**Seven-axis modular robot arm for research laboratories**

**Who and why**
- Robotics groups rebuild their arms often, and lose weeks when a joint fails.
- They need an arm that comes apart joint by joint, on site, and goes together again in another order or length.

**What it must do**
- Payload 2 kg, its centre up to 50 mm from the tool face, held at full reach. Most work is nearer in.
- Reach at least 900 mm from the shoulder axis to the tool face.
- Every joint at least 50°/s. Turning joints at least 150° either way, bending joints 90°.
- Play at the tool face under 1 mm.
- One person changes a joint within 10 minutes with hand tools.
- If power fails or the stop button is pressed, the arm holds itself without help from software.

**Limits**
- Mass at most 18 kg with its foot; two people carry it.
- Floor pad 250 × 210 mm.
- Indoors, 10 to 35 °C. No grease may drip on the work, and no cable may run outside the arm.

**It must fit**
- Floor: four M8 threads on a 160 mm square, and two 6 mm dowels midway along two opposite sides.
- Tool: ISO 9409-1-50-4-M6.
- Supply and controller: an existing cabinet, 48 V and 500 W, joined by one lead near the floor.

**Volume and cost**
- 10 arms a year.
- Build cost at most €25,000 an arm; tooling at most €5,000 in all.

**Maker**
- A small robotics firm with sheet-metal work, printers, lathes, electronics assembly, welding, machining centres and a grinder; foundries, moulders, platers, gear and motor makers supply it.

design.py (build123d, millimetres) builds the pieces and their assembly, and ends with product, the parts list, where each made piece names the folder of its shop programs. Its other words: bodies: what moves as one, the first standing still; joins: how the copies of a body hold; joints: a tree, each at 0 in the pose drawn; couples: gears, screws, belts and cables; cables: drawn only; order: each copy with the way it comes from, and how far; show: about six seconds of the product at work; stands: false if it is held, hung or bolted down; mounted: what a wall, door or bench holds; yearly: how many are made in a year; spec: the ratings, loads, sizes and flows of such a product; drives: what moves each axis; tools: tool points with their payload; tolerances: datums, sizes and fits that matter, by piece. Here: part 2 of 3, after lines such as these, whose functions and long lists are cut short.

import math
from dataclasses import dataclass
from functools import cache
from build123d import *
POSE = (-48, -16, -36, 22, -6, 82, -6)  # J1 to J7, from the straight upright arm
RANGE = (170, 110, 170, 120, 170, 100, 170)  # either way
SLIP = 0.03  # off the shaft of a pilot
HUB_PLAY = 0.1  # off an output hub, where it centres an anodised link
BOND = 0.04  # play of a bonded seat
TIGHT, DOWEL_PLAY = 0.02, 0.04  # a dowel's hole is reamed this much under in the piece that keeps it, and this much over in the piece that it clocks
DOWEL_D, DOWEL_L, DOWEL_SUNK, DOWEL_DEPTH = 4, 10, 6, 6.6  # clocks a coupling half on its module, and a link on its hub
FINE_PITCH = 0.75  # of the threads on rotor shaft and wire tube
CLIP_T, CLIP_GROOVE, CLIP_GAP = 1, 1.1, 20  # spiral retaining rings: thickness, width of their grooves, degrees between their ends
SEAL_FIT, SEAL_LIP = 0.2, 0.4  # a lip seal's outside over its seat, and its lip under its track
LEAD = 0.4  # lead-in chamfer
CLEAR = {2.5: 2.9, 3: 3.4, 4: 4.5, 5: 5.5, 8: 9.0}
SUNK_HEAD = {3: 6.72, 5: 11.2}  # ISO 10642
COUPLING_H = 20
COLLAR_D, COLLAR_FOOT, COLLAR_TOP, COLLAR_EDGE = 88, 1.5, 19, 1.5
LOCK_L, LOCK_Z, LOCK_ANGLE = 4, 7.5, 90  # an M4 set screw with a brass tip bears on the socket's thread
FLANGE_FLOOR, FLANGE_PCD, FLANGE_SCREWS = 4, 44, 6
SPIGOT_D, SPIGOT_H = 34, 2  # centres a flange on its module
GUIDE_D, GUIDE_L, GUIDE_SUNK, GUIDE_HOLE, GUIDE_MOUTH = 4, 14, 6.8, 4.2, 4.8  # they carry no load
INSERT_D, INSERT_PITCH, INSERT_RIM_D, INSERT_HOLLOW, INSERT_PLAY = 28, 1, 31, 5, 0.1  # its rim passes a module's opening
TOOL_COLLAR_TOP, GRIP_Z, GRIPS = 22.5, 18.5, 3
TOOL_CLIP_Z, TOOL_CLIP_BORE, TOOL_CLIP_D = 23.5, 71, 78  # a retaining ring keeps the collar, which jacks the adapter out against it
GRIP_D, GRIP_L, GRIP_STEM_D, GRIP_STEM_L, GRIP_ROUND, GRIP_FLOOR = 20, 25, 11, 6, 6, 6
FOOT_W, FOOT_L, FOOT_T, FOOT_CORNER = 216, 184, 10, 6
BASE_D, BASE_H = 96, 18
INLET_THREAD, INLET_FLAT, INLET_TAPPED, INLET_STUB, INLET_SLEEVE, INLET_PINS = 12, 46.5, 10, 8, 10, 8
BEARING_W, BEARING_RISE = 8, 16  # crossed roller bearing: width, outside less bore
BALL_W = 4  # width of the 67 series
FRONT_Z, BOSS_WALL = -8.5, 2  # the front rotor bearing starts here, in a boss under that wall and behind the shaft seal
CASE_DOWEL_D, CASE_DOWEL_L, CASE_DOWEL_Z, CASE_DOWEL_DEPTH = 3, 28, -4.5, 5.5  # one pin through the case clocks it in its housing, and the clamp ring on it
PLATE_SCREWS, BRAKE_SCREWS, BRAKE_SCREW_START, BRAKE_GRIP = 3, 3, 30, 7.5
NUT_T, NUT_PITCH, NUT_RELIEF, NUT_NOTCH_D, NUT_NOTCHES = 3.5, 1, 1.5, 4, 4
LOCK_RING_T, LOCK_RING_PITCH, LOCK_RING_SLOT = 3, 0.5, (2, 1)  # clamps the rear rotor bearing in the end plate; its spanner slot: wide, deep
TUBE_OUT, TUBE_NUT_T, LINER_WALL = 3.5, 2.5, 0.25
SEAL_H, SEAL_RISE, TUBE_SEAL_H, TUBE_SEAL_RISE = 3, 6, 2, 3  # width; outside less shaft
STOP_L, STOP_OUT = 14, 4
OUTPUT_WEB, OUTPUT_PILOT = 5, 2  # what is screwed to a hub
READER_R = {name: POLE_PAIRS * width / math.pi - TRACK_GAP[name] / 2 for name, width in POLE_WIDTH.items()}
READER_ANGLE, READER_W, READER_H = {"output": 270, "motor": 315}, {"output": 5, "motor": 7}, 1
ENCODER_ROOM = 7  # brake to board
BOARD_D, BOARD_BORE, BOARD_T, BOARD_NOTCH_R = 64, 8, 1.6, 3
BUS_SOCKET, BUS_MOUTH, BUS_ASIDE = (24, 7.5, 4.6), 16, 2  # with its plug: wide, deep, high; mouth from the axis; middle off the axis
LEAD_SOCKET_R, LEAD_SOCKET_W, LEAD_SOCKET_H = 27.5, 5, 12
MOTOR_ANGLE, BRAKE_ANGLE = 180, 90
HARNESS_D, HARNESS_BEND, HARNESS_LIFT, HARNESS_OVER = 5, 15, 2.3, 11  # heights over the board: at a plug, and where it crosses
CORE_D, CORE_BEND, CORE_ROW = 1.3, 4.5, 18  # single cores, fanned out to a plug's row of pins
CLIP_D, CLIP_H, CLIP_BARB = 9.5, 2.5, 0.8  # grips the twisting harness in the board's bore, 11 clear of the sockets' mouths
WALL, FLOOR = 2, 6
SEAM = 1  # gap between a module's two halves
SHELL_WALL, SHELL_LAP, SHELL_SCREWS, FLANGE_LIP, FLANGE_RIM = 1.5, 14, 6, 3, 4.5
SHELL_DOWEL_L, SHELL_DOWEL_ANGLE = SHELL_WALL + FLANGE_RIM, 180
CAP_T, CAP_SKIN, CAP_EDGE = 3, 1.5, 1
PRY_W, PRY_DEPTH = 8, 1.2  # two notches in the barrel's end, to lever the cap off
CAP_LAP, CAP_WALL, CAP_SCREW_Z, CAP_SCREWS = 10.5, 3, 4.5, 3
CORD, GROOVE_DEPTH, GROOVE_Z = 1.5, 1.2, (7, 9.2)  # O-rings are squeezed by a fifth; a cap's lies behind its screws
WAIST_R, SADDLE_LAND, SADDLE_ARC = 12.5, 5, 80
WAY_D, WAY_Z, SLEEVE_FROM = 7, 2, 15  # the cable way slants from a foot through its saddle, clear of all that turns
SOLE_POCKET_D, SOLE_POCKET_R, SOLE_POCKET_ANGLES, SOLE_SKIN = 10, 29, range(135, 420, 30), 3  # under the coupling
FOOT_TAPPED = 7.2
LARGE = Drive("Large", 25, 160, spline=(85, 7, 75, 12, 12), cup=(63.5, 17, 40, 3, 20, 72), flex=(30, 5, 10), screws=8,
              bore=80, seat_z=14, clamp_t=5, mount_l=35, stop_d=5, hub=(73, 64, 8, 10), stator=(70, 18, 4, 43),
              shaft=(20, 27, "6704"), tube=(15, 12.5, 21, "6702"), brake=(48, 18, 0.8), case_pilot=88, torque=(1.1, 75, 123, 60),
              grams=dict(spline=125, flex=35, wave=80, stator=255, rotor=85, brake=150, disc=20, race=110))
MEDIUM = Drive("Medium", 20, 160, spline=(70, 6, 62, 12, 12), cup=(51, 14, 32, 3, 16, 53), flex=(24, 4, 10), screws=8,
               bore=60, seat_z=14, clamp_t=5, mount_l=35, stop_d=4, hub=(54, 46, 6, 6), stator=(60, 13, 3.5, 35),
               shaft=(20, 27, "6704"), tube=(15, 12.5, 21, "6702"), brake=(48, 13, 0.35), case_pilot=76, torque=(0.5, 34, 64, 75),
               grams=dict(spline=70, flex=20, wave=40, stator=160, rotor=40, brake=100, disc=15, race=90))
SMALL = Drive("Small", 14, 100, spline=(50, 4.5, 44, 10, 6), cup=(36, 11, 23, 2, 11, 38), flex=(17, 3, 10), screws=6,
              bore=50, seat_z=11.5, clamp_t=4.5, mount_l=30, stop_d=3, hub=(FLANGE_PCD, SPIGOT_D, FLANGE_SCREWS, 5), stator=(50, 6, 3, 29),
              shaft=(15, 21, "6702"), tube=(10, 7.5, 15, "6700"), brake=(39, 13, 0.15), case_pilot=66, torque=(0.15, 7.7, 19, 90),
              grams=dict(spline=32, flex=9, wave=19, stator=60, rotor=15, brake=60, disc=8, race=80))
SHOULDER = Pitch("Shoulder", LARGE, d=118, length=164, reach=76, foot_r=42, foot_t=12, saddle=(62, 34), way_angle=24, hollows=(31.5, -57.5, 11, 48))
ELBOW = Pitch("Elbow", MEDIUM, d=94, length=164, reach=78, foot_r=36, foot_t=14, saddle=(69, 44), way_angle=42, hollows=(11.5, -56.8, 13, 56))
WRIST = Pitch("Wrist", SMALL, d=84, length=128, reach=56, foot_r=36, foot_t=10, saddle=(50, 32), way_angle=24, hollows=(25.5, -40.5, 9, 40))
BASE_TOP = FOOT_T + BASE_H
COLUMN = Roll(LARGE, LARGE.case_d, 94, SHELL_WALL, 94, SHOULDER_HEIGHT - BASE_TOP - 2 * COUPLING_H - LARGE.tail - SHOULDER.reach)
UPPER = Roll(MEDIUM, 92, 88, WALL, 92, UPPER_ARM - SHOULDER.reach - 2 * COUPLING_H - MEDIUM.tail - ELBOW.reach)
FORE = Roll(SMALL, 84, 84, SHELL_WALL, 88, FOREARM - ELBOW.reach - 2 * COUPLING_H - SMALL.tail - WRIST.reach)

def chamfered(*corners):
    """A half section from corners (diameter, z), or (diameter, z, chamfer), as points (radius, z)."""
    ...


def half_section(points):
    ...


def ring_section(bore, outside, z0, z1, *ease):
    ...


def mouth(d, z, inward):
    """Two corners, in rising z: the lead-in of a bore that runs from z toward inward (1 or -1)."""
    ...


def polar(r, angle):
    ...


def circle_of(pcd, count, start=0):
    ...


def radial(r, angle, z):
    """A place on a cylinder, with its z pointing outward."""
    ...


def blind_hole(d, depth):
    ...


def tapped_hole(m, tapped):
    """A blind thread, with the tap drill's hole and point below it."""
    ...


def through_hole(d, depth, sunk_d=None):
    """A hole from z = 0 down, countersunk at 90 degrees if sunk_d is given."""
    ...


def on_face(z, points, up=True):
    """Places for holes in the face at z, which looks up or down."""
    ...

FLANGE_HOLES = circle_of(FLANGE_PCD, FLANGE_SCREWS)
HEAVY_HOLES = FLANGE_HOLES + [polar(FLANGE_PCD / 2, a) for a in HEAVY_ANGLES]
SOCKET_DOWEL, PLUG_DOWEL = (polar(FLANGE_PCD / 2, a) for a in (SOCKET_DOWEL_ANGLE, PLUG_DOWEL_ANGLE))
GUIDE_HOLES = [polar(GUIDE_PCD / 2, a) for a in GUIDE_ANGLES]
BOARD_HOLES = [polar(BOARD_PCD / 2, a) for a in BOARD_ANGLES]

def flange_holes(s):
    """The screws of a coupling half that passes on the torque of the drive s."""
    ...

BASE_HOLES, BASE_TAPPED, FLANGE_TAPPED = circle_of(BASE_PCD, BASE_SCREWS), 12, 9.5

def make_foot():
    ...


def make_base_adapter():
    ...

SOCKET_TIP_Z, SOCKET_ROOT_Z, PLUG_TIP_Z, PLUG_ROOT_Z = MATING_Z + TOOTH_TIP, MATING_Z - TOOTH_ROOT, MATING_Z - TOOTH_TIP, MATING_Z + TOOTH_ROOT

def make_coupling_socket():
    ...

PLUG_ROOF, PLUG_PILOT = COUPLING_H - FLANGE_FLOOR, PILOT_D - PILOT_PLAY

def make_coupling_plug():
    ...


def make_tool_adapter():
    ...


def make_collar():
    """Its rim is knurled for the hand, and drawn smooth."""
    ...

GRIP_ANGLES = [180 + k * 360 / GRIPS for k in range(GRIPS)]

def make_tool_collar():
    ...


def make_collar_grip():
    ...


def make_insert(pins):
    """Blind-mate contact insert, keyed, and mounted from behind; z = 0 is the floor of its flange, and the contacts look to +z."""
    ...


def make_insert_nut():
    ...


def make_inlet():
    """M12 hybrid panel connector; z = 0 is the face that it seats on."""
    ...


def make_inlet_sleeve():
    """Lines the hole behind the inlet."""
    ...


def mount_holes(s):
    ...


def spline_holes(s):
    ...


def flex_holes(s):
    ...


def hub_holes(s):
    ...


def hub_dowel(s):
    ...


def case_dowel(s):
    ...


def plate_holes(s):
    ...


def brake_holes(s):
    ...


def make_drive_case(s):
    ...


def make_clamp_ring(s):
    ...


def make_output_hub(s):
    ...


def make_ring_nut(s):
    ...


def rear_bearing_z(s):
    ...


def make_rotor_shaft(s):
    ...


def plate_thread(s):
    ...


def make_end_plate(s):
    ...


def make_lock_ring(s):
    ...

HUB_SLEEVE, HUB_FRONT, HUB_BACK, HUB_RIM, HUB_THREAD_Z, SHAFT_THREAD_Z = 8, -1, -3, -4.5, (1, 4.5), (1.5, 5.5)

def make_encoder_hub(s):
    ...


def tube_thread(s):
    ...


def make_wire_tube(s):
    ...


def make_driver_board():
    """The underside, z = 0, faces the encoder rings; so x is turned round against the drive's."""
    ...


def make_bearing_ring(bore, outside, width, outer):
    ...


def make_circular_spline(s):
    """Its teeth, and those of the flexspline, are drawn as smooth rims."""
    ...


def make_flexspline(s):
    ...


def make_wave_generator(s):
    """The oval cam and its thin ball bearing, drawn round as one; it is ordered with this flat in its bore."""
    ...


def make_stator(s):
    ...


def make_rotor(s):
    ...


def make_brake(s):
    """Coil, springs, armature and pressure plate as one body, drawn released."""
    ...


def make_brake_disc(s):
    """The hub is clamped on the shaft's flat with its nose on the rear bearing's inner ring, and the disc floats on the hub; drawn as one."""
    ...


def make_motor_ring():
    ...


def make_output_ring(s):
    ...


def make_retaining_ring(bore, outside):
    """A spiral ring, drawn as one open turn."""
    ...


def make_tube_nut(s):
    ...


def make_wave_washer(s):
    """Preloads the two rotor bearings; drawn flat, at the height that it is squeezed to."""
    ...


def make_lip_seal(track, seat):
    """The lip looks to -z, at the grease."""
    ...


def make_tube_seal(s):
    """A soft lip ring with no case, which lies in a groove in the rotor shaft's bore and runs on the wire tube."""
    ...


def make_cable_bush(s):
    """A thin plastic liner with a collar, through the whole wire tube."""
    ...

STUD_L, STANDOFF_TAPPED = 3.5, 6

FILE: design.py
@cache
def make_standoff(length):
    with BuildPart() as post:
        with BuildSketch():
            RegularPolygon(4.5 / 2, 6, major_radius=False)
        extrude(amount=length)
        Cylinder(2.5 / 2, STUD_L, align=(Align.CENTER, Align.CENTER, Align.MAX))
        with Locations((0, 0, length)):
            Hole(2.5 / 2, STANDOFF_TAPPED)
    return post.part


@cache
def make_block(x, y, z):
    """A socket with its plug, or a chip, as a block on z = 0."""
    with BuildPart() as block:
        with BuildSketch():
            RectangleRounded(x, y, 0.4)
        extrude(amount=z)
    return block.part


@cache
def make_harness_clip():
    """A split rubber bush that closes on the harness as it is pushed into the board's bore; z = 0 is the board's underside. Drawn closed."""
    neck, barb = BOARD_BORE + SEAL_FIT, BOARD_BORE + 1
    with BuildPart() as clip:
        revolve(half_section(chamfered((HARNESS_D, -CLIP_BARB), (BOARD_BORE - 0.4, -CLIP_BARB), (barb, 0), (neck, 0), (neck, BOARD_T), (CLIP_D, BOARD_T),
                                       (CLIP_D, BOARD_T + CLIP_H, 0.8), (HARNESS_D, BOARD_T + CLIP_H, 0.8))), Axis.Z)
    return clip.part


# ================================================================ roll modules
def ledge_dowel_depth(s):
    """Blind where the ledge is thick enough, else through."""
    return CASE_DOWEL_DEPTH if s.ledge > CASE_DOWEL_DEPTH + 2 else s.ledge


def ledge_dowel_hole(s):
    return (blind_hole if ledge_dowel_depth(s) < s.ledge else through_hole)(CASE_DOWEL_D + DOWEL_PLAY, ledge_dowel_depth(s))


def undercut_z(r):
    return -r.drive.ledge - (2 * WALL if r is COLUMN else 0)


def input_holes(r):
    """The upper arm's housing carries the shoulder's torque."""
    return flange_holes(LARGE if r is UPPER else r.drive)


def roll_housing_section(r):
    s, bottom, bore = r.drive, -r.drive.tail, r.low_d - 2 * r.wall
    floor = [(SPIGOT_D, bottom + FLOOR), (SPIGOT_D, bottom, LEAD), (r.low_d, bottom, 1.5)]
    inside = [(s.case_pilot, 0, LEAD), (s.case_pilot, undercut_z(r)), (bore, undercut_z(r)), (bore, bottom + FLOOR)]
    if r is COLUMN:  # the drive case stands in view as the band round the column
        return chamfered(*floor, (r.low_d, -s.ledge), (r.d, -s.ledge, 1), (r.d, 0, LEAD), *inside)
    top, skirt = s.output_z - SEAM, s.case_d + 0.5
    swell = [(r.low_d, -3 * s.ledge), (r.d, -s.ledge)] if r.d > r.low_d else []
    return chamfered(*floor, *swell, (r.d, top, 0.5), (skirt, top, LEAD), (skirt, 0), *inside)


@cache
def make_roll_housing(r):
    s = r.drive
    with BuildPart() as housing:
        revolve(half_section(roll_housing_section(r)), Axis.Z)
        with on_face(0, mount_holes(s)):
            add(through_hole(3, s.ledge), mode=Mode.SUBTRACT)
        with on_face(0, [case_dowel(s)]):
            add(ledge_dowel_hole(s), mode=Mode.SUBTRACT)
        with on_face(-s.tail, input_holes(r), up=False):
            Hole(4 / 2, FLOOR)
        with on_face(-s.tail, [PLUG_DOWEL], up=False):
            Hole((DOWEL_D - TIGHT) / 2, FLOOR)
    return housing.part


HEAD_HOLLOW, HEAD_COUNTERBORE, HEAD_POCKET_DEPTH = 62, 8, 22


def head_pockets():
    """Lightening holes, two between each pair of screws but for those beside the dowel."""
    points = [point for third in (1, 2) for point in circle_of(LARGE.hub_pcd, LARGE.hub_screws, LARGE.hub_start + third * 120 / LARGE.hub_screws)]
    return [point for point in points if math.dist(point, hub_dowel(LARGE)) > HEAD_COUNTERBORE]


def column_head_section():
    s, top = LARGE, COLUMN.top
    return chamfered((s.track_d, s.output_z, LEAD), (COLUMN.shell_d, s.output_z, 0.5), (COLUMN.shell_d, top, 1.5), (SPIGOT_D, top, LEAD), (SPIGOT_D, top - FLOOR),
                     (HEAD_HOLLOW, top - FLOOR), (HEAD_HOLLOW, s.hub_face), (s.track_d, s.hub_face))


@cache
def make_column_head():
    s, top = LARGE, COLUMN.top
    with BuildPart() as head:
        revolve(half_section(column_head_section()), Axis.Z)
        with on_face(top, hub_holes(s)):
            CounterBoreHole(CLEAR[4] / 2, HEAD_COUNTERBORE / 2, top - s.hub_face - OUTPUT_WEB, top - s.hub_face)
        with on_face(top, head_pockets()):
            add(blind_hole(HEAD_COUNTERBORE, HEAD_POCKET_DEPTH), mode=Mode.SUBTRACT)
        with on_face(top, [hub_dowel(s)]):
            CounterBoreHole((DOWEL_D + DOWEL_PLAY) / 2, HEAD_COUNTERBORE / 2, top - s.hub_face - OUTPUT_WEB, top - s.hub_face)
        with on_face(top, HEAVY_HOLES):
            Hole(4 / 2, FLOOR)
        with on_face(top, [SOCKET_DOWEL]):
            Hole((DOWEL_D - TIGHT) / 2, FLOOR)
    return head.part


def shell_z(r):
    """Where the shell starts, and where its screws stand."""
    start = r.drive.output_z + FLANGE_LIP
    return start, start + SHELL_LAP - 5


SHELL_ANGLES = [30 + k * 360 / SHELL_SCREWS for k in range(SHELL_SCREWS)]


def output_flange_section(r):
    s, (start, _), spigot = r.drive, shell_z(r), r.shell_d - 2 * SHELL_WALL - SLIP
    inside, web = r.shell_d - 2 * (SHELL_WALL + FLANGE_RIM), s.hub_face + OUTPUT_WEB
    return chamfered((s.track_d, s.output_z, LEAD), (r.shell_d, s.output_z, 0.5), (r.shell_d, start, 0.3), (spigot, start), (spigot, start + SHELL_LAP, 0.8),
                     (inside, start + SHELL_LAP), (inside, web), (s.hub_recess, web, LEAD), (s.hub_recess, s.hub_face), (s.track_d, s.hub_face))


@cache
def make_output_flange(r):
    s = r.drive
    with BuildPart() as flange:
        revolve(half_section(output_flange_section(r)), Axis.Z)
        with on_face(s.hub_face + OUTPUT_WEB, hub_holes(s)):
            Hole(CLEAR[4] / 2, OUTPUT_WEB)
        with Locations(*[radial(r.shell_d / 2, a, shell_z(r)[1]) for a in SHELL_ANGLES]):
            Hole(4 / 2, SHELL_WALL + FLANGE_RIM + 1)
        with on_face(s.hub_face + OUTPUT_WEB, [hub_dowel(s)]):
            Hole((DOWEL_D + DOWEL_PLAY) / 2, OUTPUT_WEB)
        with Locations(radial(r.shell_d / 2, SHELL_DOWEL_ANGLE, shell_z(r)[1])):
            Hole((DOWEL_D - TIGHT) / 2, SHELL_DOWEL_L + 1)
    return flange.part


def link_shell_section(r):
    start, bore = shell_z(r)[0], r.shell_d - 2 * SHELL_WALL
    return chamfered((bore, start, LEAD), (r.shell_d, start, 0.3), (r.shell_d, r.top, 3), (SPIGOT_D, r.top, LEAD), (SPIGOT_D, r.top - FLOOR), (bore, r.top - FLOOR))


@cache
def make_link_shell(r):
    with BuildPart() as shell:
        revolve(half_section(link_shell_section(r)), Axis.Z)
        with on_face(r.top, FLANGE_HOLES):
            Hole(4 / 2, FLOOR)
        with Locations(*[radial(r.shell_d / 2, a, shell_z(r)[1]) for a in SHELL_ANGLES]):
            Hole(CLEAR[4] / 2, 2 * SHELL_WALL)
        with on_face(r.top, [SOCKET_DOWEL]):
            Hole((DOWEL_D - TIGHT) / 2, FLOOR)
        with Locations(radial(r.shell_d / 2, SHELL_DOWEL_ANGLE, shell_z(r)[1])):
            Hole((DOWEL_D + DOWEL_PLAY) / 2, 2 * SHELL_WALL)
    return shell.part


# ================================================================ pitch modules
CAP_ANGLES = [90 + k * 360 / CAP_SCREWS for k in range(CAP_SCREWS)]
SOLE_POCKETS = [polar(SOLE_POCKET_R, a) for a in SOLE_POCKET_ANGLES]
SOLE_DOWEL = (0, -FLANGE_PCD / 2)  # toward the foot's round end, for plug and socket alike


def saddle_corners(p):
    """On the +x side: where the waist leaves the foot's edge, and where it meets the barrel."""
    edge = (p.foot_r, p.waist_y - math.sqrt(WAIST_R**2 - (p.foot_r - p.waist_x) ** 2))
    return edge, (p.waist_x * p.r / (p.r + WAIST_R), p.waist_y * p.r / (p.r + WAIST_R))


def saddle_end(p):
    """The ends (radius, z) of the arc that rounds the saddle off."""
    return (p.r + SADDLE_LAND, p.saddle[0]), (p.corner_r, p.saddle[1])


def foot_plane(p):
    """The face of the foot; its y runs along the barrel's axis."""
    return Plane((0, -p.reach, 0), x_dir=(1, 0, 0), z_dir=(0, -1, 0))


def way_drilled(p):
    return p.way_end + WAY_D + 1


def saddle_hollows(p):
    x, y, *_ = p.hollows
    return [(-x, y), (x, y)]


@cache
def half_barrel(p, start):
    """What housing and yoke share: barrel, saddle, foot, cable way, and the holes for coupling and cap."""
    edge, blend = saddle_corners(p)
    with BuildPart() as half:
        with BuildSketch(Plane.XY.offset(start)):
            with BuildLine():
                Polyline((0, -p.reach), (p.foot_r, -p.reach), edge)
                ThreePointArc(edge, (p.waist_x - WAIST_R, p.waist_y), blend)
                Line(blend, (0, 0))
                mirror(about=Plane.YZ)
            make_face()
        extrude(amount=p.saddle[0] - start)
        with BuildSketch(Plane.XZ):  # the saddle's end is rounded off about the barrel's axis
            with BuildLine():
                high, low = saddle_end(p)
                RadiusArc(high, low, SADDLE_ARC)
                Polyline(low, (p.corner_r, p.end), (high[0], p.end), high)
            make_face()
        revolve(axis=Axis.Z, mode=Mode.SUBTRACT)
        with BuildSketch(Plane.XY.offset(start)):
            Circle(p.r)
        extrude(amount=p.end - start)
        with BuildSketch(foot_plane(p)):  # the foot reaches over the centre line, past the other half
            with BuildLine():
                ThreePointArc((-p.foot_r, 0), (0, -p.foot_r), (p.foot_r, 0))
                Polyline((p.foot_r, 0), (p.foot_r, 2), (-p.foot_r, 2), (-p.foot_r, 0))
            make_face()
        extrude(amount=-p.foot_t)
        with Locations(p.way):
            Cylinder(WAY_D / 2, way_drilled(p), align=(Align.CENTER, Align.CENTER, Align.MIN), mode=Mode.SUBTRACT)
        with Locations(foot_plane(p)):
            add(through_hole(SPIGOT_D, p.foot_t - 2, SPIGOT_D + 2 * LEAD), mode=Mode.SUBTRACT)
            with Locations(*flange_holes(p.drive)):
                add(tapped_hole(4, FOOT_TAPPED), mode=Mode.SUBTRACT)
            with Locations(SOLE_DOWEL):
                add(blind_hole(DOWEL_D - TIGHT, DOWEL_DEPTH), mode=Mode.SUBTRACT)
            with Locations(*SOLE_POCKETS):
                add(through_hole(SOLE_POCKET_D, p.foot_t - SOLE_SKIN), mode=Mode.SUBTRACT)
        with Locations(*[radial(p.r, a, p.end - CAP_SCREW_Z) for a in CAP_ANGLES]):
            add(through_hole(CLEAR[3], 2 * WALL, SUNK_HEAD[3]), mode=Mode.SUBTRACT)
        with on_face(start, saddle_hollows(p), up=False):
            add(blind_hole(*p.hollows[2:]), mode=Mode.SUBTRACT)
        with Locations((0, 0, p.end)):
            Box(2 * p.d, PRY_W, 2 * PRY_DEPTH, mode=Mode.SUBTRACT)
    return half.part


@cache
def make_pitch_housing(p):
    s = p.drive
    with BuildPart() as housing:
        add(half_barrel(p, 0))
        revolve(half_section(chamfered((0, 0), *mouth(s.case_pilot, 0, 1), (s.case_pilot, s.ledge), (p.bore, s.ledge), *mouth(p.bore, p.end, -1), (0, p.end))), Axis.Z, mode=Mode.SUBTRACT)
        with on_face(s.ledge, mount_holes(s)):
            add(through_hole(3, s.ledge), mode=Mode.SUBTRACT)
        with on_face(0, [case_dowel(s)], up=False):
            add(ledge_dowel_hole(s), mode=Mode.SUBTRACT)
    return housing.part


def yoke_dowel(s):
    """The yoke stands half a turn from the hub."""
    return tuple(-v for v in hub_dowel(s))


@cache
def make_pitch_yoke(p):
    s = p.drive
    web = s.hub_face + OUTPUT_WEB
    with BuildPart() as yoke:
        add(half_barrel(p, SEAM))
        revolve(half_section(chamfered((0, SEAM), (p.bore, SEAM), (p.bore, s.output_z), (s.track_d, s.output_z), (s.track_d, s.hub_face), (s.hub_recess, s.hub_face),
                                       (s.hub_recess, web), (p.bore, web), *mouth(p.bore, p.end, -1), (0, p.end))), Axis.Z, mode=Mode.SUBTRACT)
        with on_face(web, hub_holes(s)):
            Hole(CLEAR[4] / 2, OUTPUT_WEB)
        with on_face(web, [yoke_dowel(s)]):
            Hole((DOWEL_D + DOWEL_PLAY) / 2, OUTPUT_WEB)
    return yoke.part


@cache
def make_way_sleeve(p):
    """Lines the cable way, and stands out of both its mouths."""
    with BuildPart() as sleeve:
        revolve(ring_section(WAY_D - 1, WAY_D - BOND, SLEEVE_FROM, p.way_end), Axis.Z)
    return sleeve.part


def cap_section(p):
    spigot, groove, inside = p.bore - 0.1, p.bore - 2 * GROOVE_DEPTH, p.bore - 2 * CAP_WALL
    return chamfered((0, CAP_T), (p.d, CAP_T, CAP_EDGE), (p.d, 0), (spigot, 0), (spigot, -GROOVE_Z[0]), (groove, -GROOVE_Z[0]), (groove, -GROOVE_Z[1]), (spigot, -GROOVE_Z[1]),
                     (spigot, -CAP_LAP, 0.6), (inside, -CAP_LAP, LEAD), (inside, CAP_T - CAP_SKIN), (0, CAP_T - CAP_SKIN))


@cache
def make_cap(p):
    with BuildPart() as cap:
        revolve(half_section(cap_section(p)), Axis.Z)
        with Locations(*[radial(p.bore / 2, a, -CAP_SCREW_Z) for a in CAP_ANGLES]):
            Hole(3 / 2, CAP_WALL + 1)
    return cap.part


@cache
def make_o_ring(bore):
    with BuildPart() as ring:
        Torus((bore + CORD) / 2, CORD / 2)
    return ring.part


# ================================================================ screws and pins
def hex_socket(z, across, depth):
    with BuildSketch(Plane.XY.offset(z - depth)) as key:
        RegularPolygon(across / 2, 6, major_radius=False)
    return key.sketch


@cache
def make_cap_screw(m, length):
    """ISO 4762."""
    head, key = {2.5: (4.5, 2), 3: (5.5, 2.5), 4: (7, 3), 5: (8.5, 4)}[m]
    with BuildPart() as screw:
        revolve(half_section(chamfered((0, -length), (m, -length, 0.12 * m), (m, 0), (head, 0), (head, m, 0.1 * m), (0, m))), Axis.Z)
        extrude(hex_socket(m, key, 0.55 * m), amount=0.55 * m, mode=Mode.SUBTRACT)
    return screw.part


@cache
def make_sunk_screw(m, length):
    """ISO 10642."""
    head, key = SUNK_HEAD[m], {3: 2, 5: 3}[m]
    with BuildPart() as screw:
        revolve(half_section(chamfered((0, -length), (m, -length, 0.1 * m), (m, (m - head) / 2), (head, 0), (0, 0))), Axis.Z)
        extrude(hex_socket(0, key, 0.44 * m), amount=0.44 * m, mode=Mode.SUBTRACT)
    return screw.part


@cache
def make_shell_screw():
    """ISO 7380 M4 x 6."""
    with BuildPart() as screw:
        with BuildSketch(Plane.XZ):
            with BuildLine():
                Polyline((1.6, 2.2), (0, 2.2), (0, -6), (1.55, -6), (2, -5.55), (2, 0), (3.8, 0), (3.8, 0.35))
                RadiusArc((1.6, 2.2), (3.8, 0.35), 4)
            make_face()
        revolve(axis=Axis.Z)
        extrude(hex_socket(2.2, 2.5, 1.3), amount=1.3, mode=Mode.SUBTRACT)
    return screw.part


@cache
def make_lock_screw():
    """A set screw with a brass tip; z = 0 is its outer end."""
    with BuildPart() as screw:
        revolve(half_section(chamfered((0, -LOCK_L), (4, -LOCK_L, 0.7), (4, 0, 0.3), (0, 0))), Axis.Z)
        extrude(hex_socket(0, 2, 1.5), amount=1.5, mode=Mode.SUBTRACT)
    return screw.part


@cache
def make_dowel(d, length):
    """ISO 8734, hardened."""
    with BuildPart() as pin:
        revolve(half_section(chamfered((0, 0), (d, 0, 0.1 * d), (d, length, 0.1 * d), (0, length))), Axis.Z)
    return pin.part


# ================================================================ where each copy stands, and how it gets there
PLACES, BODIES, JOINS, JOINTS, COUPLES, MOTORS, CABLES = {}, {"base": []}, [], [], [], [], []
READERS = {"output": "Encoder reader", "motor": "Commutation encoder reader"}
X, Y, Z = Vector(1, 0, 0), Vector(0, 1, 0), Vector(0, 0, 1)
FLIP = Rot(0, 180, 0)
ACROSS = Plane((0, 0, 0), x_dir=-X, z_dir=Y).location  # a pitch drive lies along its link's y


def copy_of(piece, at, body):
    PLACES.setdefault(piece, []).append(at)
    name = f"{piece}-{len(PLACES[piece])}"
    BODIES.setdefault(body, []).append(name)
    return name


def spot(frame, *point):
    return [round(v, 3) for v in (frame * Pos(*point)).position]


def way(frame, direction):
    return [round(v, 6) for v in (frame * Pos(direction)).position - frame.position]


def put(copies, frame, direction, travel):
    return {"put": copies if isinstance(copies, list) else [copies], "from": way(frame, direction), "travel": travel}


def group(name, first, *steps):
    return {"group": name, "steps": [{"put": [first]}, *steps]}


def screws(piece, frame, z, points, body, down=True, travel=45):
    """A ring of screws in the face at z, and the step that drives them."""
    names = [copy_of(piece, frame * Pos(x, y, z) * (Pos() if down else FLIP), body) for x, y in points]
    return put(names, frame, Z if down else -Z, travel)


def radial_screws(piece, frame, r, angles, z, body):
    return [put(copy_of(piece, frame * radial(r, a, z), body), frame * radial(r, a, z), Z, 30) for a in angles]


def stations(body, frame, *points):
    return [[body, spot(frame, *at), way(frame, heading)] for at, heading in points]


def cable(d, finish, *runs):
    CABLES.append({"d": d, "finish": finish, "through": [station for run in runs for station in run]})


def bearing(name, at, inner_body, outer_body):
    return [copy_of(f"{name} inner ring", at, inner_body), copy_of(f"{name} outer ring", at, outer_body)]


def dowel(frame, z, point, keeper, body, up=True):
    """A dowel in the keeper's face at z, which looks up or down, and the step that presses it in."""
    pin = copy_of("Dowel", frame * Pos(*point, z) * (Pos() if up else FLIP) * Pos(0, 0, -DOWEL_SUNK), body)
    JOINS.append([pin, keeper, "press"])
    return put(pin, frame, Z if up else -Z, 15)


def fit_socket(tag, frame, body, seat, holes):
    """The threaded half of a coupling, on the piece seat at a module's output. It goes over the insert, which stands in the opening on its harness."""
    socket, floor = copy_of("Coupling socket", frame, body), frame * Pos(0, 0, FLANGE_FLOOR)
    pins = [copy_of("Guide pin", frame * Pos(x, y, SOCKET_TIP_Z - GUIDE_SUNK), body) for x, y in GUIDE_HOLES]
    JOINS.extend([pin, socket, "press"] for pin in pins)
    return [dowel(frame, 0, SOCKET_DOWEL, seat, body), put(copy_of("Socket insert", floor, body), frame, Z, 20), group(f"{tag} socket", socket, put(pins, frame, Z, 15)),
            put(f"@{tag} socket", frame, Z, 30), put(copy_of("Insert nut", floor, body), frame, Z, 25), screws("Screw M4x10", frame, FLANGE_FLOOR, holes, body)]


def pin_insert(frame, body):
    """A plug's insert, and the step for its nut."""
    roof = frame * Pos(0, 0, PLUG_ROOF) * FLIP
    return copy_of("Pin insert", roof, body), put(copy_of("Insert nut", roof, body), frame, -Z, 25)


def fit_plug(tag, frame, body, seat, holes):
    """The half with the captive collar, on a module's input; it too goes over its insert."""
    plug, collar, (insert, nut) = copy_of("Coupling plug", frame, body), copy_of("Collar", frame, body), pin_insert(frame, body)
    return [dowel(frame, COUPLING_H, PLUG_DOWEL, seat, body, up=False), put(insert, frame, -Z, 20), group(f"{tag} plug", plug, put(collar, frame, Z, 35)),
            put(f"@{tag} plug", frame, -Z, 30), nut, screws("Screw M4x10", frame, PLUG_ROOF, holes, body, down=False)]


def lock(station, body):
    return radial_screws("Lock screw", station, COLLAR_D / 2, [LOCK_ANGLE], LOCK_Z, body)


def fit_drive(k, s, frame, fixed, output):
    """Axis k: its drive built aside, lowered into the housing and screwed down. Returns these steps and the output hub.

    Gear, brake and bearings come out again with no bond broken: board, wire tube and encoder hub unscrew, and the output lifts off.
    """
    tag, size, fast, turned = f"J{k + 1}", s.name, f"J{k + 1} rotor", frame * Rot(0, 0, POSE[k])
    rear, thin = frame * Pos(0, 0, s.brake_end), "Small" if s is SMALL else "Large"  # the two larger drives share the pieces round their shafts
    case, stator, plate, brake, spline, clamp = (copy_of(f"{size} {piece}", frame, fixed) for piece in ("drive case", "stator", "end plate", "brake", "circular spline", "clamp ring"))
    shaft, rotor, disc, wave = (copy_of(f"{size} {piece}", frame, fast) for piece in ("rotor shaft", "rotor", "brake disc", "wave generator"))
    hub, flexspline, tube, liner = (copy_of(f"{size} {piece}", turned, output) for piece in ("output hub", "flexspline", "wire tube", "cable bush"))
    pin = copy_of("Case dowel", frame * Pos(*case_dowel(s), CASE_DOWEL_Z), fixed)
    washer = copy_of(f"{thin} wave washer", frame * Pos(0, 0, FRONT_Z + BALL_W), fixed)
    front_ball = bearing(f"Bearing {s.ball}", frame * Pos(0, 0, FRONT_Z), fast, fixed)
    rear_ball = bearing(f"Bearing {s.ball}", frame * Pos(0, 0, rear_bearing_z(s)), fast, fixed)
    lock_ring = copy_of(f"{thin} lock ring", frame * Pos(0, 0, s.plate_front), fixed)
    tube_ball = bearing(f"Bearing {s.tube_ball}", rear * Pos(0, 0, HUB_BACK), output, fast)
    race = bearing(f"{size} output bearing", frame * Pos(0, 0, s.seat_z), output, fixed)
    nut = copy_of(f"{size} ring nut", turned * Pos(0, 0, s.seat_z - NUT_T), output)
    seal = copy_of(f"{size} lip seal", frame * Pos(0, 0, s.race_top + 0.5), fixed)
    shaft_seal, tube_seal = copy_of(f"{thin} shaft seal", frame * FLIP, fixed), copy_of(f"{thin} tube seal", frame * Pos(0, 0, s.tube_seal_z), fast)
    wave_ring, tube_nut = copy_of(f"{thin} retaining ring", frame * Pos(0, 0, s.wave_top), fast), copy_of(f"{thin} tube nut", turned * Pos(0, 0, s.hub_floor), output)
    stop = copy_of(f"Stop pin {s.stop_d}", turned * radial(s.track_d / 2 + STOP_OUT - STOP_L, 90, s.stop_z), output)
    encoder_hub, motor_ring = copy_of(f"{thin} encoder hub", rear, fast), copy_of("Motor encoder ring", rear, fast)
    output_ring = copy_of(f"{thin} output encoder ring", rear, output)
    posts = [copy_of(f"Standoff {s.brake_l + ENCODER_ROOM}", frame * Pos(x, y, s.plate_z) * FLIP, fixed) for x, y in BOARD_HOLES]
    board, clip = (copy_of(piece, frame * Pos(0, 0, s.board_z) * FLIP, fixed) for piece in ("Driver board", "Harness clip"))
    on_top = [copy_of("Bus socket", frame * Rot(0, 0, a) * Pos(aside, BUS_MOUTH + BUS_SOCKET[1] / 2, s.board_top) * FLIP, fixed) for a, aside in ((0, BUS_ASIDE), (-90, -BUS_ASIDE))]
    below = [copy_of(piece, frame * Rot(0, 0, a) * Pos(LEAD_SOCKET_R, 0, s.board_z), fixed) for piece, a in (("Motor socket", MOTOR_ANGLE), ("Brake socket", BRAKE_ANGLE))]
    below += [copy_of(piece, frame * Rot(0, 0, READER_ANGLE[name]) * Pos(READER_R[name], 0, s.board_z), fixed) for name, piece in READERS.items()]

    JOINS.extend([a, b, "glue"] for a, b in ((stator, case), (rotor, shaft), (motor_ring, encoder_hub), (output_ring, tube), (liner, tube)))
    JOINS.extend([a, b, "press"] for a, b in ((front_ball[0], shaft), (rear_ball[0], shaft), (tube_ball[1], encoder_hub), (seal, clamp), (shaft_seal, case), (tube_seal, shaft),
                                              (stop, hub), (pin, case), (clip, board)))
    JOINS.extend([piece, board, "solder"] for piece in on_top + below)
    axis = {"type": "hinge", "on": fixed, "at": spot(frame, 0, 0, 0), "axis": way(frame, Z)}
    JOINTS.extend([{"name": tag, "moves": output, "range": [-RANGE[k] - POSE[k], RANGE[k] - POSE[k]], **axis}, {"name": fast, "moves": fast, **axis}])
    COUPLES.append({"follows": fast, "drive": tag, "ratio": -s.ratio, "between": [wave, flexspline], "unit": True})
    MOTORS.append({"joint": tag, "by": [stator, rotor], "rated": s.torque[1], "peak": s.torque[2], "speed": s.torque[3], "brake": True})
    plug_z = s.board_z + LEAD_SOCKET_H
    cable(2.4, "red plastic", stations(fixed, frame * Rot(0, 0, MOTOR_ANGLE), ((s.lead_r, 0, s.winding_end), -Z), ((LEAD_SOCKET_R, 0, plug_z), -Z)))
    cable(1.2, "white plastic", stations(fixed, frame * Rot(0, 0, BRAKE_ANGLE), ((s.brake_d / 2, 0, plug_z + 5), X), ((LEAD_SOCKET_R + 1, 0, plug_z), -Z)))
    for side in (-1, 0, 1):  # from the clip the ten cores arch over and fan out to the outgoing plug; the middle and the outer ones are drawn
        start, end = Vector(0, side * CORE_D, s.board_top - CLIP_H), Vector(BUS_MOUTH, BUS_ASIDE + side * CORE_ROW / 2, bus_level(s))
        heading = Vector(BUS_MOUTH - CORE_BEND, end.Y - start.Y).normalized()
        cable(CORE_D, "black rubber", stations(fixed, frame, (start, -Z), (start + CORE_BEND * (heading - Z), heading), (end, X)))

    return [
        group(f"{tag} plate", plate, put(rear_ball, frame, Z, 15), put(lock_ring, frame, Z, 15)),
        group(f"{tag} shaft", shaft, put(tube_seal, frame, Z, 30), put(rotor, frame, -Z, 60), put(front_ball, frame, Z, 25), put(f"@{tag} plate", frame, -Z, 40)),
        group(f"{tag} encoder", encoder_hub, put(tube_ball, frame, -Z, 15), put(motor_ring, frame, -Z, 15)),
        group(f"{tag} output", hub, put(race, frame, -Z, 25), put(nut, frame, -Z, 15), put(flexspline, frame, -Z, 25),
              screws(f"Screw M{s.flex_m}x{s.flex_screw}", turned, s.cup_h - s.boss_h, flex_holes(s), output, down=False)),
        group(f"{tag} tube", tube, put(output_ring, frame, -Z, 15), put(liner, frame, Z, 110)),
        group(f"{tag} board", board, put(on_top, frame, -Z, 10), put(below, frame, Z, 10)),
        group(f"{tag} clamp", clamp, put(seal, frame, -Z, 15)),
        group(f"{tag} drive", case, put(pin, frame, Z, 35), put(stator, frame, -Z, 45), put(washer, frame, -Z, 45), put(f"@{tag} shaft", frame, -Z, 60),
              screws("Screw M3x10", frame, s.plate_z, plate_holes(s), fixed, down=False), put([brake, disc], frame, -Z, 35),
              screws("Screw M2.5x12", frame, s.plate_z - BRAKE_GRIP, brake_holes(s), fixed, down=False), put(f"@{tag} encoder", frame, -Z, 20),
              put(shaft_seal, frame, Z, 35), put(spline, frame, Z, 35), screws(f"Screw M3x{s.spline_screw}", frame, s.spline_h, spline_holes(s), fixed),
              put(wave, frame, Z, 35), put(wave_ring, frame, Z, 35), put(f"@{tag} output", frame, Z, 40), put(f"@{tag} tube", frame, -Z, 110), put(tube_nut, frame, Z, 25),
              put(posts, frame, -Z, 35), put(f"@{tag} board", frame, -Z, 25), screws("Screw M2.5x6", frame, s.board_top, BOARD_HOLES, fixed, down=False),
              put(clip, frame, -Z, 15), put(f"@{tag} clamp", frame, Z, 25), put(stop, turned, Y, 30)),
        put(f"@{tag} drive", frame, Z, 125),
        screws(f"Screw M3x{s.mount_l}", frame, s.clamp_top, mount_holes(s), fixed),
    ], hub


def bus_level(s):
    return s.board_top - HARNESS_LIFT


def into_tube(s, frame, fixed):
    """The harness from the clip in the board's bore into the wire tube."""
    return stations(fixed, frame, ((0, 0, s.board_top - CLIP_H), Z), ((0, 0, s.brake_end), Z))


INSERT_BACK = INSERT_HOLLOW - SPIGOT_H  # how far beyond a module's face the harness meets the contacts


def roll_module(k, r, station, fixed, output, housing_piece, link=None):
    """Returns the module's group, and the frame of the next coupling.

    Both harnesses are plugged into the board on the bench, while the drive lies open. Their inserts hang on them, and pass the openings of housing and link.
    """
    s, tag = r.drive, f"J{k + 1}"
    frame = station * Pos(0, 0, COUPLING_H + s.tail)
    turned = frame * Rot(0, 0, POSE[k])
    top = r.top if link else s.hub_face
    housing, (steps, seat) = copy_of(housing_piece, frame, fixed), fit_drive(k, s, frame, fixed, output)
    if link:
        hub, seat = seat, copy_of("Column head" if r is COLUMN else f"{link} flange", turned, output)
        steps += [dowel(turned, s.hub_face, hub_dowel(s), hub, output), put(seat, frame, Z, 30), screws("Screw M4x12", turned, s.hub_face + OUTPUT_WEB, hub_holes(s), output)]
    if link and r is not COLUMN:
        across = turned * radial(r.shell_d / 2 - SHELL_DOWEL_L, SHELL_DOWEL_ANGLE, shell_z(r)[1])
        flange, seat, pin = seat, copy_of(f"{link} shell", turned, output), copy_of("Shell dowel", across, output)
        JOINS.append([pin, flange, "press"])
        steps += [put(seat, frame, Z, 30), put(pin, across, Z, 15), *radial_screws("Shell screw", turned, r.shell_d / 2, SHELL_ANGLES, shell_z(r)[1], output)]
    after, z = turned * Pos(0, 0, top), bus_level(s)
    cable(HARNESS_D, "black rubber", stations(fixed, frame, ((BUS_ASIDE, BUS_MOUTH - HARNESS_BEND, -s.tail - INSERT_BACK), Z), ((BUS_ASIDE, BUS_MOUTH, z), Y)))
    cable(HARNESS_D, "black rubber", into_tube(s, frame, fixed), stations(output, after, ((0, 0, INSERT_BACK), Z)))
    return group(tag, housing, *steps, *fit_socket(tag, after, output, seat, flange_holes(s)), *fit_plug(tag, station, fixed, housing, input_holes(r))), after


def through_saddle(p, top):
    """The harness from a foot's contact insert up the cable way, and the station where it has arched over to the height top."""
    sin, cos = math.sin(math.radians(p.way_angle)), math.cos(math.radians(p.way_angle))
    run = [(spot(p.way, 0, 0, along), Vector(0, sin, cos)) for along in (-INSERT_BACK / sin, SLEEVE_FROM, p.way_end)]
    _, y, z = run[-1][0]
    return run, ((0, y + HARNESS_BEND * cos + max(top - z - HARNESS_BEND * (1 - sin), 0) * sin / cos, top), Y)

def pitch_module(k, p, station, fixed, output):
    """The caps go on last: with both off, the harnesses are led in from the feet, and plugged into the open board."""
    s, tag, bend = p.drive, f"J{k + 1}", HARNESS_BEND
    frame = station * Pos(0, 0, COUPLING_H + p.reach) * ACROSS
    turned = frame * Rot(0, 0, POSE[k])
    housing_at, yoke_at, after = frame * FLIP, turned * Rot(0, 0, 180), turned * ACROSS.inverse() * Pos(0, 0, p.reach)
    housing, (steps, hub) = copy_of(f"{p.name} housing", housing_at, fixed), fit_drive(k, s, frame, fixed, output)
    yoke = copy_of(f"{p.name} yoke", yoke_at, output)
    steps += [dowel(turned, s.hub_face, hub_dowel(s), hub, output), put(yoke, frame, Z, 90), screws("Screw M4x12", turned, s.hub_face + OUTPUT_WEB, hub_holes(s), output, travel=70)]
    for piece, half, body in ((housing, housing_at, fixed), (yoke, yoke_at, output)):
        sleeve = copy_of(f"{p.name} cable sleeve", half * p.way, body)
        JOINS.append([sleeve, piece, "glue"])
        steps.append(put(sleeve, half * p.way, -Z, 70))
    steps += [*fit_socket(tag, after, output, yoke, flange_holes(s)), *fit_plug(tag, station, fixed, housing, flange_holes(s))]
    for half, body, side in ((housing_at, fixed, "rear"), (yoke_at, output, "front")):
        at = half * Pos(0, 0, p.end)
        cap, ring = copy_of(f"{p.name} cap", at, body), copy_of(f"{p.name} O-ring", at * Pos(0, 0, -sum(GROOVE_Z) / 2), body)
        steps += [group(f"{tag} {side} cap", cap, put(ring, at, -Z, 15)), put(f"@{tag} {side} cap", at, Z, 20), *radial_screws("Cap screw", at, p.r, CAP_ANGLES, -CAP_SCREW_Z, body)]
    wall, over = CAP_WALL + HARNESS_D / 2 + 0.2 - p.bore / 2, HARNESS_OVER - s.board_top
    run, arch = through_saddle(p, over)
    past_board = [arch] if p is WRIST else [((0, wall, over - bend), Z), ((0, wall + bend, over), Y)]
    cable(HARNESS_D, "black rubber", stations(fixed, housing_at, *run, *past_board, ((0, -BUS_MOUTH / 2, over), Y), ((-BUS_ASIDE, BUS_MOUTH, -bus_level(s)), Y)))
    high = s.clamp_top + 15
    run, arch = through_saddle(p, high + bend)
    cable(HARNESS_D, "black rubber", into_tube(s, frame, fixed),
          stations(output, yoke_at, ((0, 0, high), Z), ((0, -bend, high + bend), -Y), *[(at, -heading) for at, heading in reversed([*run, arch])]))
    return group(tag, housing, *steps), after


def lay_out():
    """The whole arm from the floor up. Returns the order of assembly and the frame of the tool coupling."""
    ground, station = Pos(0, 0, 0), Pos(0, 0, BASE_TOP)
    inlet_at = radial(INLET_FLAT, 90, FOOT_T + BASE_H / 2)
    base, sleeve = copy_of("Base adapter", Pos(0, 0, FOOT_T), "base"), copy_of("Inlet sleeve", inlet_at, "base")
    JOINS.append([sleeve, base, "glue"])
    order = [group("stand", base, put(sleeve, ground, Y, 25), put(copy_of("Inlet", inlet_at, "base"), ground, Y, 20),
                   put(copy_of("Foot", ground, "base"), ground, -Z, 20), screws("Foot screw", ground, 0, BASE_HOLES, "base", down=False),
                   *fit_socket("base", station, "base", base, HEAVY_HOLES)),
             {"put": ["@stand"]}]
    level = FOOT_T + BASE_H / 2
    cable(HARNESS_D, "black rubber", stations("base", ground, ((0, INLET_FLAT, level), -Y), ((0, HARNESS_BEND, level), -Y), ((0, 0, BASE_TOP + INSERT_BACK), (Z - Y / 4).normalized())))
    links = ("base", "column", "shoulder", "upper arm", "elbow", "forearm", "wrist", "tool")
    modules = ((roll_module, COLUMN, "Column housing", "Column"), (pitch_module, SHOULDER), (roll_module, UPPER, "Upper arm housing", "Upper arm"), (pitch_module, ELBOW),
               (roll_module, FORE, "Small roll housing", "Forearm"), (pitch_module, WRIST), (roll_module, FORE, "Small roll housing"))
    for k, (build, sizes, *names) in enumerate(modules):
        module, after = build(k, sizes, station, links[k], links[k + 1], *names)
        order += [module, put(f"@J{k + 1}", station, Z, 40), *lock(station, links[k])]
        station = after
    insert, nut = pin_insert(station, "tool")
    steps = [put(insert, station, Z, 35), nut, put(copy_of("Tool collar", station, "tool"), station, Z, 40),
             put(copy_of("Tool retaining ring", station * Pos(0, 0, TOOL_CLIP_Z), "tool"), station, Z, 20)]
    for a in GRIP_ANGLES:
        at = station * radial(COLLAR_D / 2, a, GRIP_Z)
        steps += [put(copy_of("Collar grip", at, "tool"), at, Z, 15), screws("Screw M4x12", at, GRIP_FLOOR, [(0, 0)], "tool")]
    return order + [group("tool plug", copy_of("Tool adapter", station, "tool"), *steps), put("@tool plug", station, Z, 40), *lock(station, "tool")], station


ORDER, TOOL_STATION = lay_out()


def copies(piece, shape):
    return [at * shape for at in PLACES[piece]]


if __name__ == "__main__":
    assembly = Compound(children=[
        *copies("Foot", make_foot()),  # Foot
        *copies("Base adapter", make_base_adapter()),  # Base adapter
        *copies("Inlet", make_inlet()),  # Inlet
        *copies("Inlet sleeve", make_inlet_sleeve()),  # Inlet sleeve
        *copies("Column housing", make_roll_housing(COLUMN)),  # Column housing
        *copies("Column head", make_column_head()),  # Column head
        *copies("Upper arm housing", make_roll_housing(UPPER)),  # Upper arm housing
        *copies("Upper arm flange", make_output_flange(UPPER)),  # Upper arm flange
        *copies("Upper arm shell", make_link_shell(UPPER)),  # Upper arm shell
        *copies("Small roll housing", make_roll_housing(FORE)),  # Small roll housing
        *copies("Forearm flange", make_output_flange(FORE)),  # Forearm flange
        *copies("Forearm shell", make_link_shell(FORE)),  # Forearm shell
        *copies("Shoulder housing", make_pitch_housing(SHOULDER)),  # Shoulder housing
        *copies("Shoulder yoke", make_pitch_yoke(SHOULDER)),  # Shoulder yoke
        *copies("Shoulder cap", make_cap(SHOULDER)),  # Shoulder cap
        *copies("Shoulder O-ring", make_o_ring(SHOULDER.bore - 2 * CORD)),  # Shoulder O-ring
        *copies("Elbow housing", make_pitch_housing(ELBOW)),  # Elbow housing
        *copies("Elbow yoke", make_pitch_yoke(ELBOW)),  # Elbow yoke
        *copies("Elbow cap", make_cap(ELBOW)),  # Elbow cap
        *copies("Elbow O-ring", make_o_ring(ELBOW.bore - 2 * CORD)),  # Elbow O-ring
        *copies("Wrist housing", make_pitch_housing(WRIST)),  # Wrist housing
        *copies("Wrist yoke", make_pitch_yoke(WRIST)),  # Wrist yoke
        *copies("Wrist cap", make_cap(WRIST)),  # Wrist cap
        *copies("Wrist O-ring", make_o_ring(WRIST.bore - 2 * CORD)),  # Wrist O-ring
        *copies("Shoulder cable sleeve", make_way_sleeve(SHOULDER)),  # Shoulder cable sleeve
        *copies("Elbow cable sleeve", make_way_sleeve(ELBOW)),  # Elbow cable sleeve
        *copies("Wrist cable sleeve", make_way_sleeve(WRIST)),  # Wrist cable sleeve
        *copies("Coupling socket", make_coupling_socket()),  # Coupling socket
        *copies("Coupling plug", make_coupling_plug()),  # Coupling plug
        *copies("Collar", make_collar()),  # Collar
        *copies("Lock screw", make_lock_screw()),  # Lock screw
        *copies("Guide pin", make_dowel(GUIDE_D, GUIDE_L)),  # Guide pin
        *copies("Socket insert", make_insert(pins=False)),  # Socket insert
        *copies("Pin insert", make_insert(pins=True)),  # Pin insert
        *copies("Insert nut", make_insert_nut()),  # Insert nut
        *copies("Tool adapter", make_tool_adapter()),  # Tool adapter
        *copies("Tool retaining ring", make_retaining_ring(TOOL_CLIP_BORE, TOOL_CLIP_D)),  # Tool retaining ring
        *copies("Tool collar", make_tool_collar()),  # Tool collar
        *copies("Collar grip", make_collar_grip()),  # Collar grip
        *copies("Large drive case", make_drive_case(LARGE)),  # Large drive case
        *copies("Large clamp ring", make_clamp_ring(LARGE)),  # Large clamp ring
        *copies("Large output hub", make_output_hub(LARGE)),  # Large output hub
        *copies("Large ring nut", make_ring_nut(LARGE)),  # Large ring nut
        *copies("Large rotor shaft", make_rotor_shaft(LARGE)),  # Large rotor shaft
        *copies("Large end plate", make_end_plate(LARGE)),  # Large end plate
        *copies("Large wire tube", make_wire_tube(LARGE)),  # Large wire tube
        *copies("Large cable bush", make_cable_bush(LARGE)),  # Large cable bush
        *copies("Large circular spline", make_circular_spline(LARGE)),  # Large circular spline
        *copies("Large flexspline", make_flexspline(LARGE)),  # Large flexspline
        *copies("Large wave generator", make_wave_generator(LARGE)),  # Large wave generator
        *copies("Large stator", make_stator(LARGE)),  # Large stator
        *copies("Large rotor", make_rotor(LARGE)),  # Large rotor
        *copies("Large brake", make_brake(LARGE)),  # Large brake
        *copies("Large brake disc", make_brake_disc(LARGE)),  # Large brake disc
        *copies("Large lip seal", make_lip_seal(LARGE.track_d - HUB_PLAY, LARGE.seal_d)),  # Large lip seal
        *copies("Large output bearing inner ring", make_bearing_ring(LARGE.bore, LARGE.race_d, BEARING_W, outer=False)),  # Large output bearing inner ring
        *copies("Large output bearing outer ring", make_bearing_ring(LARGE.bore, LARGE.race_d, BEARING_W, outer=True)),  # Large output bearing outer ring
        *copies("Medium drive case", make_drive_case(MEDIUM)),  # Medium drive case
        *copies("Medium clamp ring", make_clamp_ring(MEDIUM)),  # Medium clamp ring
        *copies("Medium output hub", make_output_hub(MEDIUM)),  # Medium output hub
        *copies("Medium ring nut", make_ring_nut(MEDIUM)),  # Medium ring nut
        *copies("Medium rotor shaft", make_rotor_shaft(MEDIUM)),  # Medium rotor shaft
        *copies("Medium end plate", make_end_plate(MEDIUM)),  # Medium end plate
        *copies("Medium wire tube", make_wire_tube(MEDIUM)),  # Medium wire tube
        *copies("Medium cable bush", make_cable_bush(MEDIUM)),  # Medium cable bush
        *copies("Medium circular spline", make_circular_spline(MEDIUM)),  # Medium circular spline
        *copies("Medium flexspline", make_flexspline(MEDIUM)),  # Medium flexspline
        *copies("Medium wave generator", make_wave_generator(MEDIUM)),  # Medium wave generator
        *copies("Medium stator", make_stator(MEDIUM)),  # Medium stator
        *copies("Medium rotor", make_rotor(MEDIUM)),  # Medium rotor
        *copies("Medium brake", make_brake(MEDIUM)),  # Medium brake
        *copies("Medium brake disc", make_brake_disc(MEDIUM)),  # Medium brake disc
        *copies("Medium lip seal", make_lip_seal(MEDIUM.track_d - HUB_PLAY, MEDIUM.seal_d)),  # Medium lip seal
        *copies("Medium output bearing inner ring", make_bearing_ring(MEDIUM.bore, MEDIUM.race_d, BEARING_W, outer=False)),  # Medium output bearing inner ring
        *copies("Medium output bearing outer ring", make_bearing_ring(MEDIUM.bore, MEDIUM.race_d, BEARING_W, outer=True)),  # Medium output bearing outer ring
        *copies("Small drive case", make_drive_case(SMALL)),  # Small drive case
        *copies("Small clamp ring", make_clamp_ring(SMALL)),  # Small clamp ring
        *copies("Small output hub", make_output_hub(SMALL)),  # Small output hub
        *copies("Small ring nut", make_ring_nut(SMALL)),  # Small ring nut
        *copies("Small rotor shaft", make_rotor_shaft(SMALL)),  # Small rotor shaft
        *copies("Small end plate", make_end_plate(SMALL)),  # Small end plate
        *copies("Small wire tube", make_wire_tube(SMALL)),  # Small wire tube
        *copies("Small cable bush", make_cable_bush(SMALL)),  # Small cable bush
        *copies("Small circular spline", make_circular_spline(SMALL)),  # Small circular spline
        *copies("Small flexspline", make_flexspline(SMALL)),  # Small flexspline
        *copies("Small wave generator", make_wave_generator(SMALL)),  # Small wave generator
        *copies("Small stator", make_stator(SMALL)),  # Small stator
        *copies("Small rotor", make_rotor(SMALL)),  # Small rotor
        *copies("Small brake", make_brake(SMALL)),  # Small brake
        *copies("Small brake disc", make_brake_disc(SMALL)),  # Small brake disc
        *copies("Small lip seal", make_lip_seal(SMALL.track_d - HUB_PLAY, SMALL.seal_d)),  # Small lip seal
        *copies("Small output bearing inner ring", make_bearing_ring(SMALL.bore, SMALL.race_d, BEARING_W, outer=False)),  # Small output bearing inner ring
        *copies("Small output bearing outer ring", make_bearing_ring(SMALL.bore, SMALL.race_d, BEARING_W, outer=True)),  # Small output bearing outer ring
        *copies("Large encoder hub", make_encoder_hub(LARGE)),  # Large encoder hub
        *copies("Large lock ring", make_lock_ring(LARGE)),  # Large lock ring
        *copies("Large output encoder ring", make_output_ring(LARGE)),  # Large output encoder ring
        *copies("Large wave washer", make_wave_washer(LARGE)),  # Large wave washer
        *copies("Large shaft seal", make_lip_seal(LARGE.journal, LARGE.journal + SEAL_RISE)),  # Large shaft seal
        *copies("Large tube seal", make_tube_seal(LARGE)),  # Large tube seal
        *copies("Large retaining ring", make_retaining_ring(LARGE.clip_bore, LARGE.end_d + 3)),  # Large retaining ring
        *copies("Large tube nut", make_tube_nut(LARGE)),  # Large tube nut
        *copies("Small encoder hub", make_encoder_hub(SMALL)),  # Small encoder hub
        *copies("Small lock ring", make_lock_ring(SMALL)),  # Small lock ring
        *copies("Small output encoder ring", make_output_ring(SMALL)),  # Small output encoder ring
        *copies("Small wave washer", make_wave_washer(SMALL)),  # Small wave washer
        *copies("Small shaft seal", make_lip_seal(SMALL.journal, SMALL.journal + SEAL_RISE)),  # Small shaft seal
        *copies("Small tube seal", make_tube_seal(SMALL)),  # Small tube seal
        *copies("Small retaining ring", make_retaining_ring(SMALL.clip_bore, SMALL.end_d + 3)),  # Small retaining ring
        *copies("Small tube nut", make_tube_nut(SMALL)),  # Small tube nut
        *copies("Bearing 6704 inner ring", make_bearing_ring(LARGE.journal, LARGE.journal_seat, BALL_W, outer=False)),  # Bearing 6704 inner ring
        *copies("Bearing 6704 outer ring", make_bearing_ring(LARGE.journal, LARGE.journal_seat, BALL_W, outer=True)),  # Bearing 6704 outer ring
        *copies("Bearing 6702 inner ring", make_bearing_ring(SMALL.journal, SMALL.journal_seat, BALL_W, outer=False)),  # Bearing 6702 inner ring
        *copies("Bearing 6702 outer ring", make_bearing_ring(SMALL.journal, SMALL.journal_seat, BALL_W, outer=True)),  # Bearing 6702 outer ring
        *copies("Bearing 6700 inner ring", make_bearing_ring(SMALL.tube_d, SMALL.tube_seat, BALL_W, outer=False)),  # Bearing 6700 inner ring
        *copies("Bearing 6700 outer ring", make_bearing_ring(SMALL.tube_d, SMALL.tube_seat, BALL_W, outer=True)),  # Bearing 6700 outer ring
        *copies("Motor encoder ring", make_motor_ring()),  # Motor encoder ring
        *copies("Driver board", make_driver_board()),  # Driver board
        *copies("Encoder reader", make_block(READER_W["output"], READER_W["output"], READER_H)),  # Encoder reader
        *copies("Commutation encoder reader", make_block(READER_W["motor"], READER_W["motor"], READER_H)),  # Commutation encoder reader
        *copies("Bus socket", make_block(*BUS_SOCKET)),  # Bus socket
        *copies("Harness clip", make_harness_clip()),  # Harness clip
        *copies("Motor socket", make_block(LEAD_SOCKET_W, 9.5, LEAD_SOCKET_H)),  # Motor socket
        *copies("Brake socket", make_block(LEAD_SOCKET_W, 7, LEAD_SOCKET_H)),  # Brake socket
        *copies("Standoff 20", make_standoff(20)),  # Standoff 20
        *copies("Standoff 25", make_standoff(25)),  # Standoff 25
        *copies("Stop pin 5", make_dowel(5, STOP_L)),  # Stop pin 5
        *copies("Stop pin 4", make_dowel(4, STOP_L)),  # Stop pin 4
        *copies("Stop pin 3", make_dowel(3, STOP_L)),  # Stop pin 3
        *copies("Dowel", make_dowel(DOWEL_D, DOWEL_L)),  # Dowel
        *copies("Case dowel", make_dowel(CASE_DOWEL_D, CASE_DOWEL_L)),  # Case dowel
        *copies("Shell dowel", make_dowel(DOWEL_D, SHELL_DOWEL_L)),  # Shell dowel
        *copies("Foot screw", make_sunk_screw(5, 20)),  # Foot screw
        *copies("Cap screw", make_sunk_screw(3, 6)),  # Cap screw
        *copies("Shell screw", make_shell_screw()),  # Shell screw
        *copies("Screw M2.5x6", make_cap_screw(2.5, 6)),  # Screw M2.5x6
        *copies("Screw M2.5x12", make_cap_screw(2.5, 12)),  # Screw M2.5x12
        *copies("Screw M3x10", make_cap_screw(3, 10)),  # Screw M3x10
        *copies("Screw M3x12", make_cap_screw(3, 12)),  # Screw M3x12
        *copies("Screw M3x30", make_cap_screw(3, 30)),  # Screw M3x30
        *copies("Screw M3x35", make_cap_screw(3, 35)),  # Screw M3x35
        *copies("Screw M4x10", make_cap_screw(4, 10)),  # Screw M4x10
        *copies("Screw M4x12", make_cap_screw(4, 12)),  # Screw M4x12
        *copies("Screw M5x10", make_cap_screw(5, 10)),  # Screw M5x10
    ])


# ================================================================ the product
BLUE, GREY, BLACK, UNDYED = "#1b3a94 anodised aluminium", "#8794a3 anodised aluminium", "#141414 anodised aluminium", "#c4c6c8 anodised aluminium"
AL_6061, AL_7075 = "aluminium 6061-T6", "aluminium 7075-T6"


def made(name, material=AL_6061, finish=BLUE, threads=()):
    return {name: {"folder": name.lower().replace(" ", "_"), "material": material, "finish": finish, **({"threads": list(threads)} if threads else {})}}


def bought(name, sold_as, grams, finish="steel", material="steel", threads=()):
    return {name: {"bought": sold_as, "grams": grams, "finish": finish, "material": material, **({"threads": list(threads)} if threads else {})}}


def thread(male, d, pitch, z0, z1):
    return {"male": male, "d": d, "pitch": pitch, "from": [0, 0, z0], "to": [0, 0, z1]}


def bearing_pieces(name, sold_as, grams):
    return bought(f"{name} inner ring", sold_as, grams / 2) | bought(f"{name} outer ring", sold_as, grams / 2)


def drive_pieces(s):
    n, g = s.name, s.grams
    gear = f"strain wave gear set, flat cup, size {s.gear}, {s.ratio}:1"
    motor = f"frameless brushless motor {s.stator_d} x {s.stack}, 48 V, {s.torque[0]} N m"
    brake = f"spring-applied brake 24 V 5 W, {s.brake_nm} N m"
    return (made(f"{n} drive case") | made(f"{n} clamp ring") | made(f"{n} end plate", finish=UNDYED, threads=[thread(False, s.lock_thread, LOCK_RING_PITCH, *plate_thread(s))])
            | made(f"{n} wire tube", finish=UNDYED, threads=[thread(True, s.tube_d, FINE_PITCH, *tube_thread(s))])
            | made(f"{n} output hub", AL_7075, UNDYED, [thread(True, s.nut_thread, NUT_PITCH, s.seat_z - NUT_T + 0.7, s.seat_z), thread(False, s.tube_d, FINE_PITCH, s.cup_h, s.hub_floor)])
            | made(f"{n} ring nut", AL_7075, UNDYED, [thread(False, s.nut_thread, NUT_PITCH, 0, NUT_T)])
            | made(f"{n} rotor shaft", "alloy steel 42CrMo4", "steel", [thread(True, s.end_d, FINE_PITCH, *(s.brake_end + z for z in SHAFT_THREAD_Z))])
            | bought(f"{n} circular spline", gear, g["spline"], "blackened steel") | bought(f"{n} flexspline", gear, g["flex"]) | bought(f"{n} wave generator", gear, g["wave"])
            | bought(f"{n} stator", motor, g["stator"], "copper") | bought(f"{n} rotor", motor, g["rotor"], "blackened steel")
            | bought(f"{n} brake", brake, g["brake"], "zinc steel") | bought(f"{n} brake disc", brake, g["disc"], "brown plastic")
            | bearing_pieces(f"{n} output bearing", f"crossed roller bearing {s.bore} x {s.race_d} x {BEARING_W}", g["race"])
            | bought(f"{n} cable bush", f"flanged liner sleeve {s.tube_bore} x {s.tube_bore - 2 * LINER_WALL:g}, cut to length", 1.5, "white plastic", "PA6")
            | bought(f"{n} lip seal", f"rotary lip seal {s.track_d} x {s.seal_d} x {SEAL_H}, NBR, ordered to size", 3, "black rubber", "rubber NBR"))


def retaining_ring(name, shaft, grams):
    return {name: bought(name, f"spiral retaining ring for a {shaft} mm shaft, {CLIP_T} thick", grams, material="spring steel")[name] | {"flexible": True}}
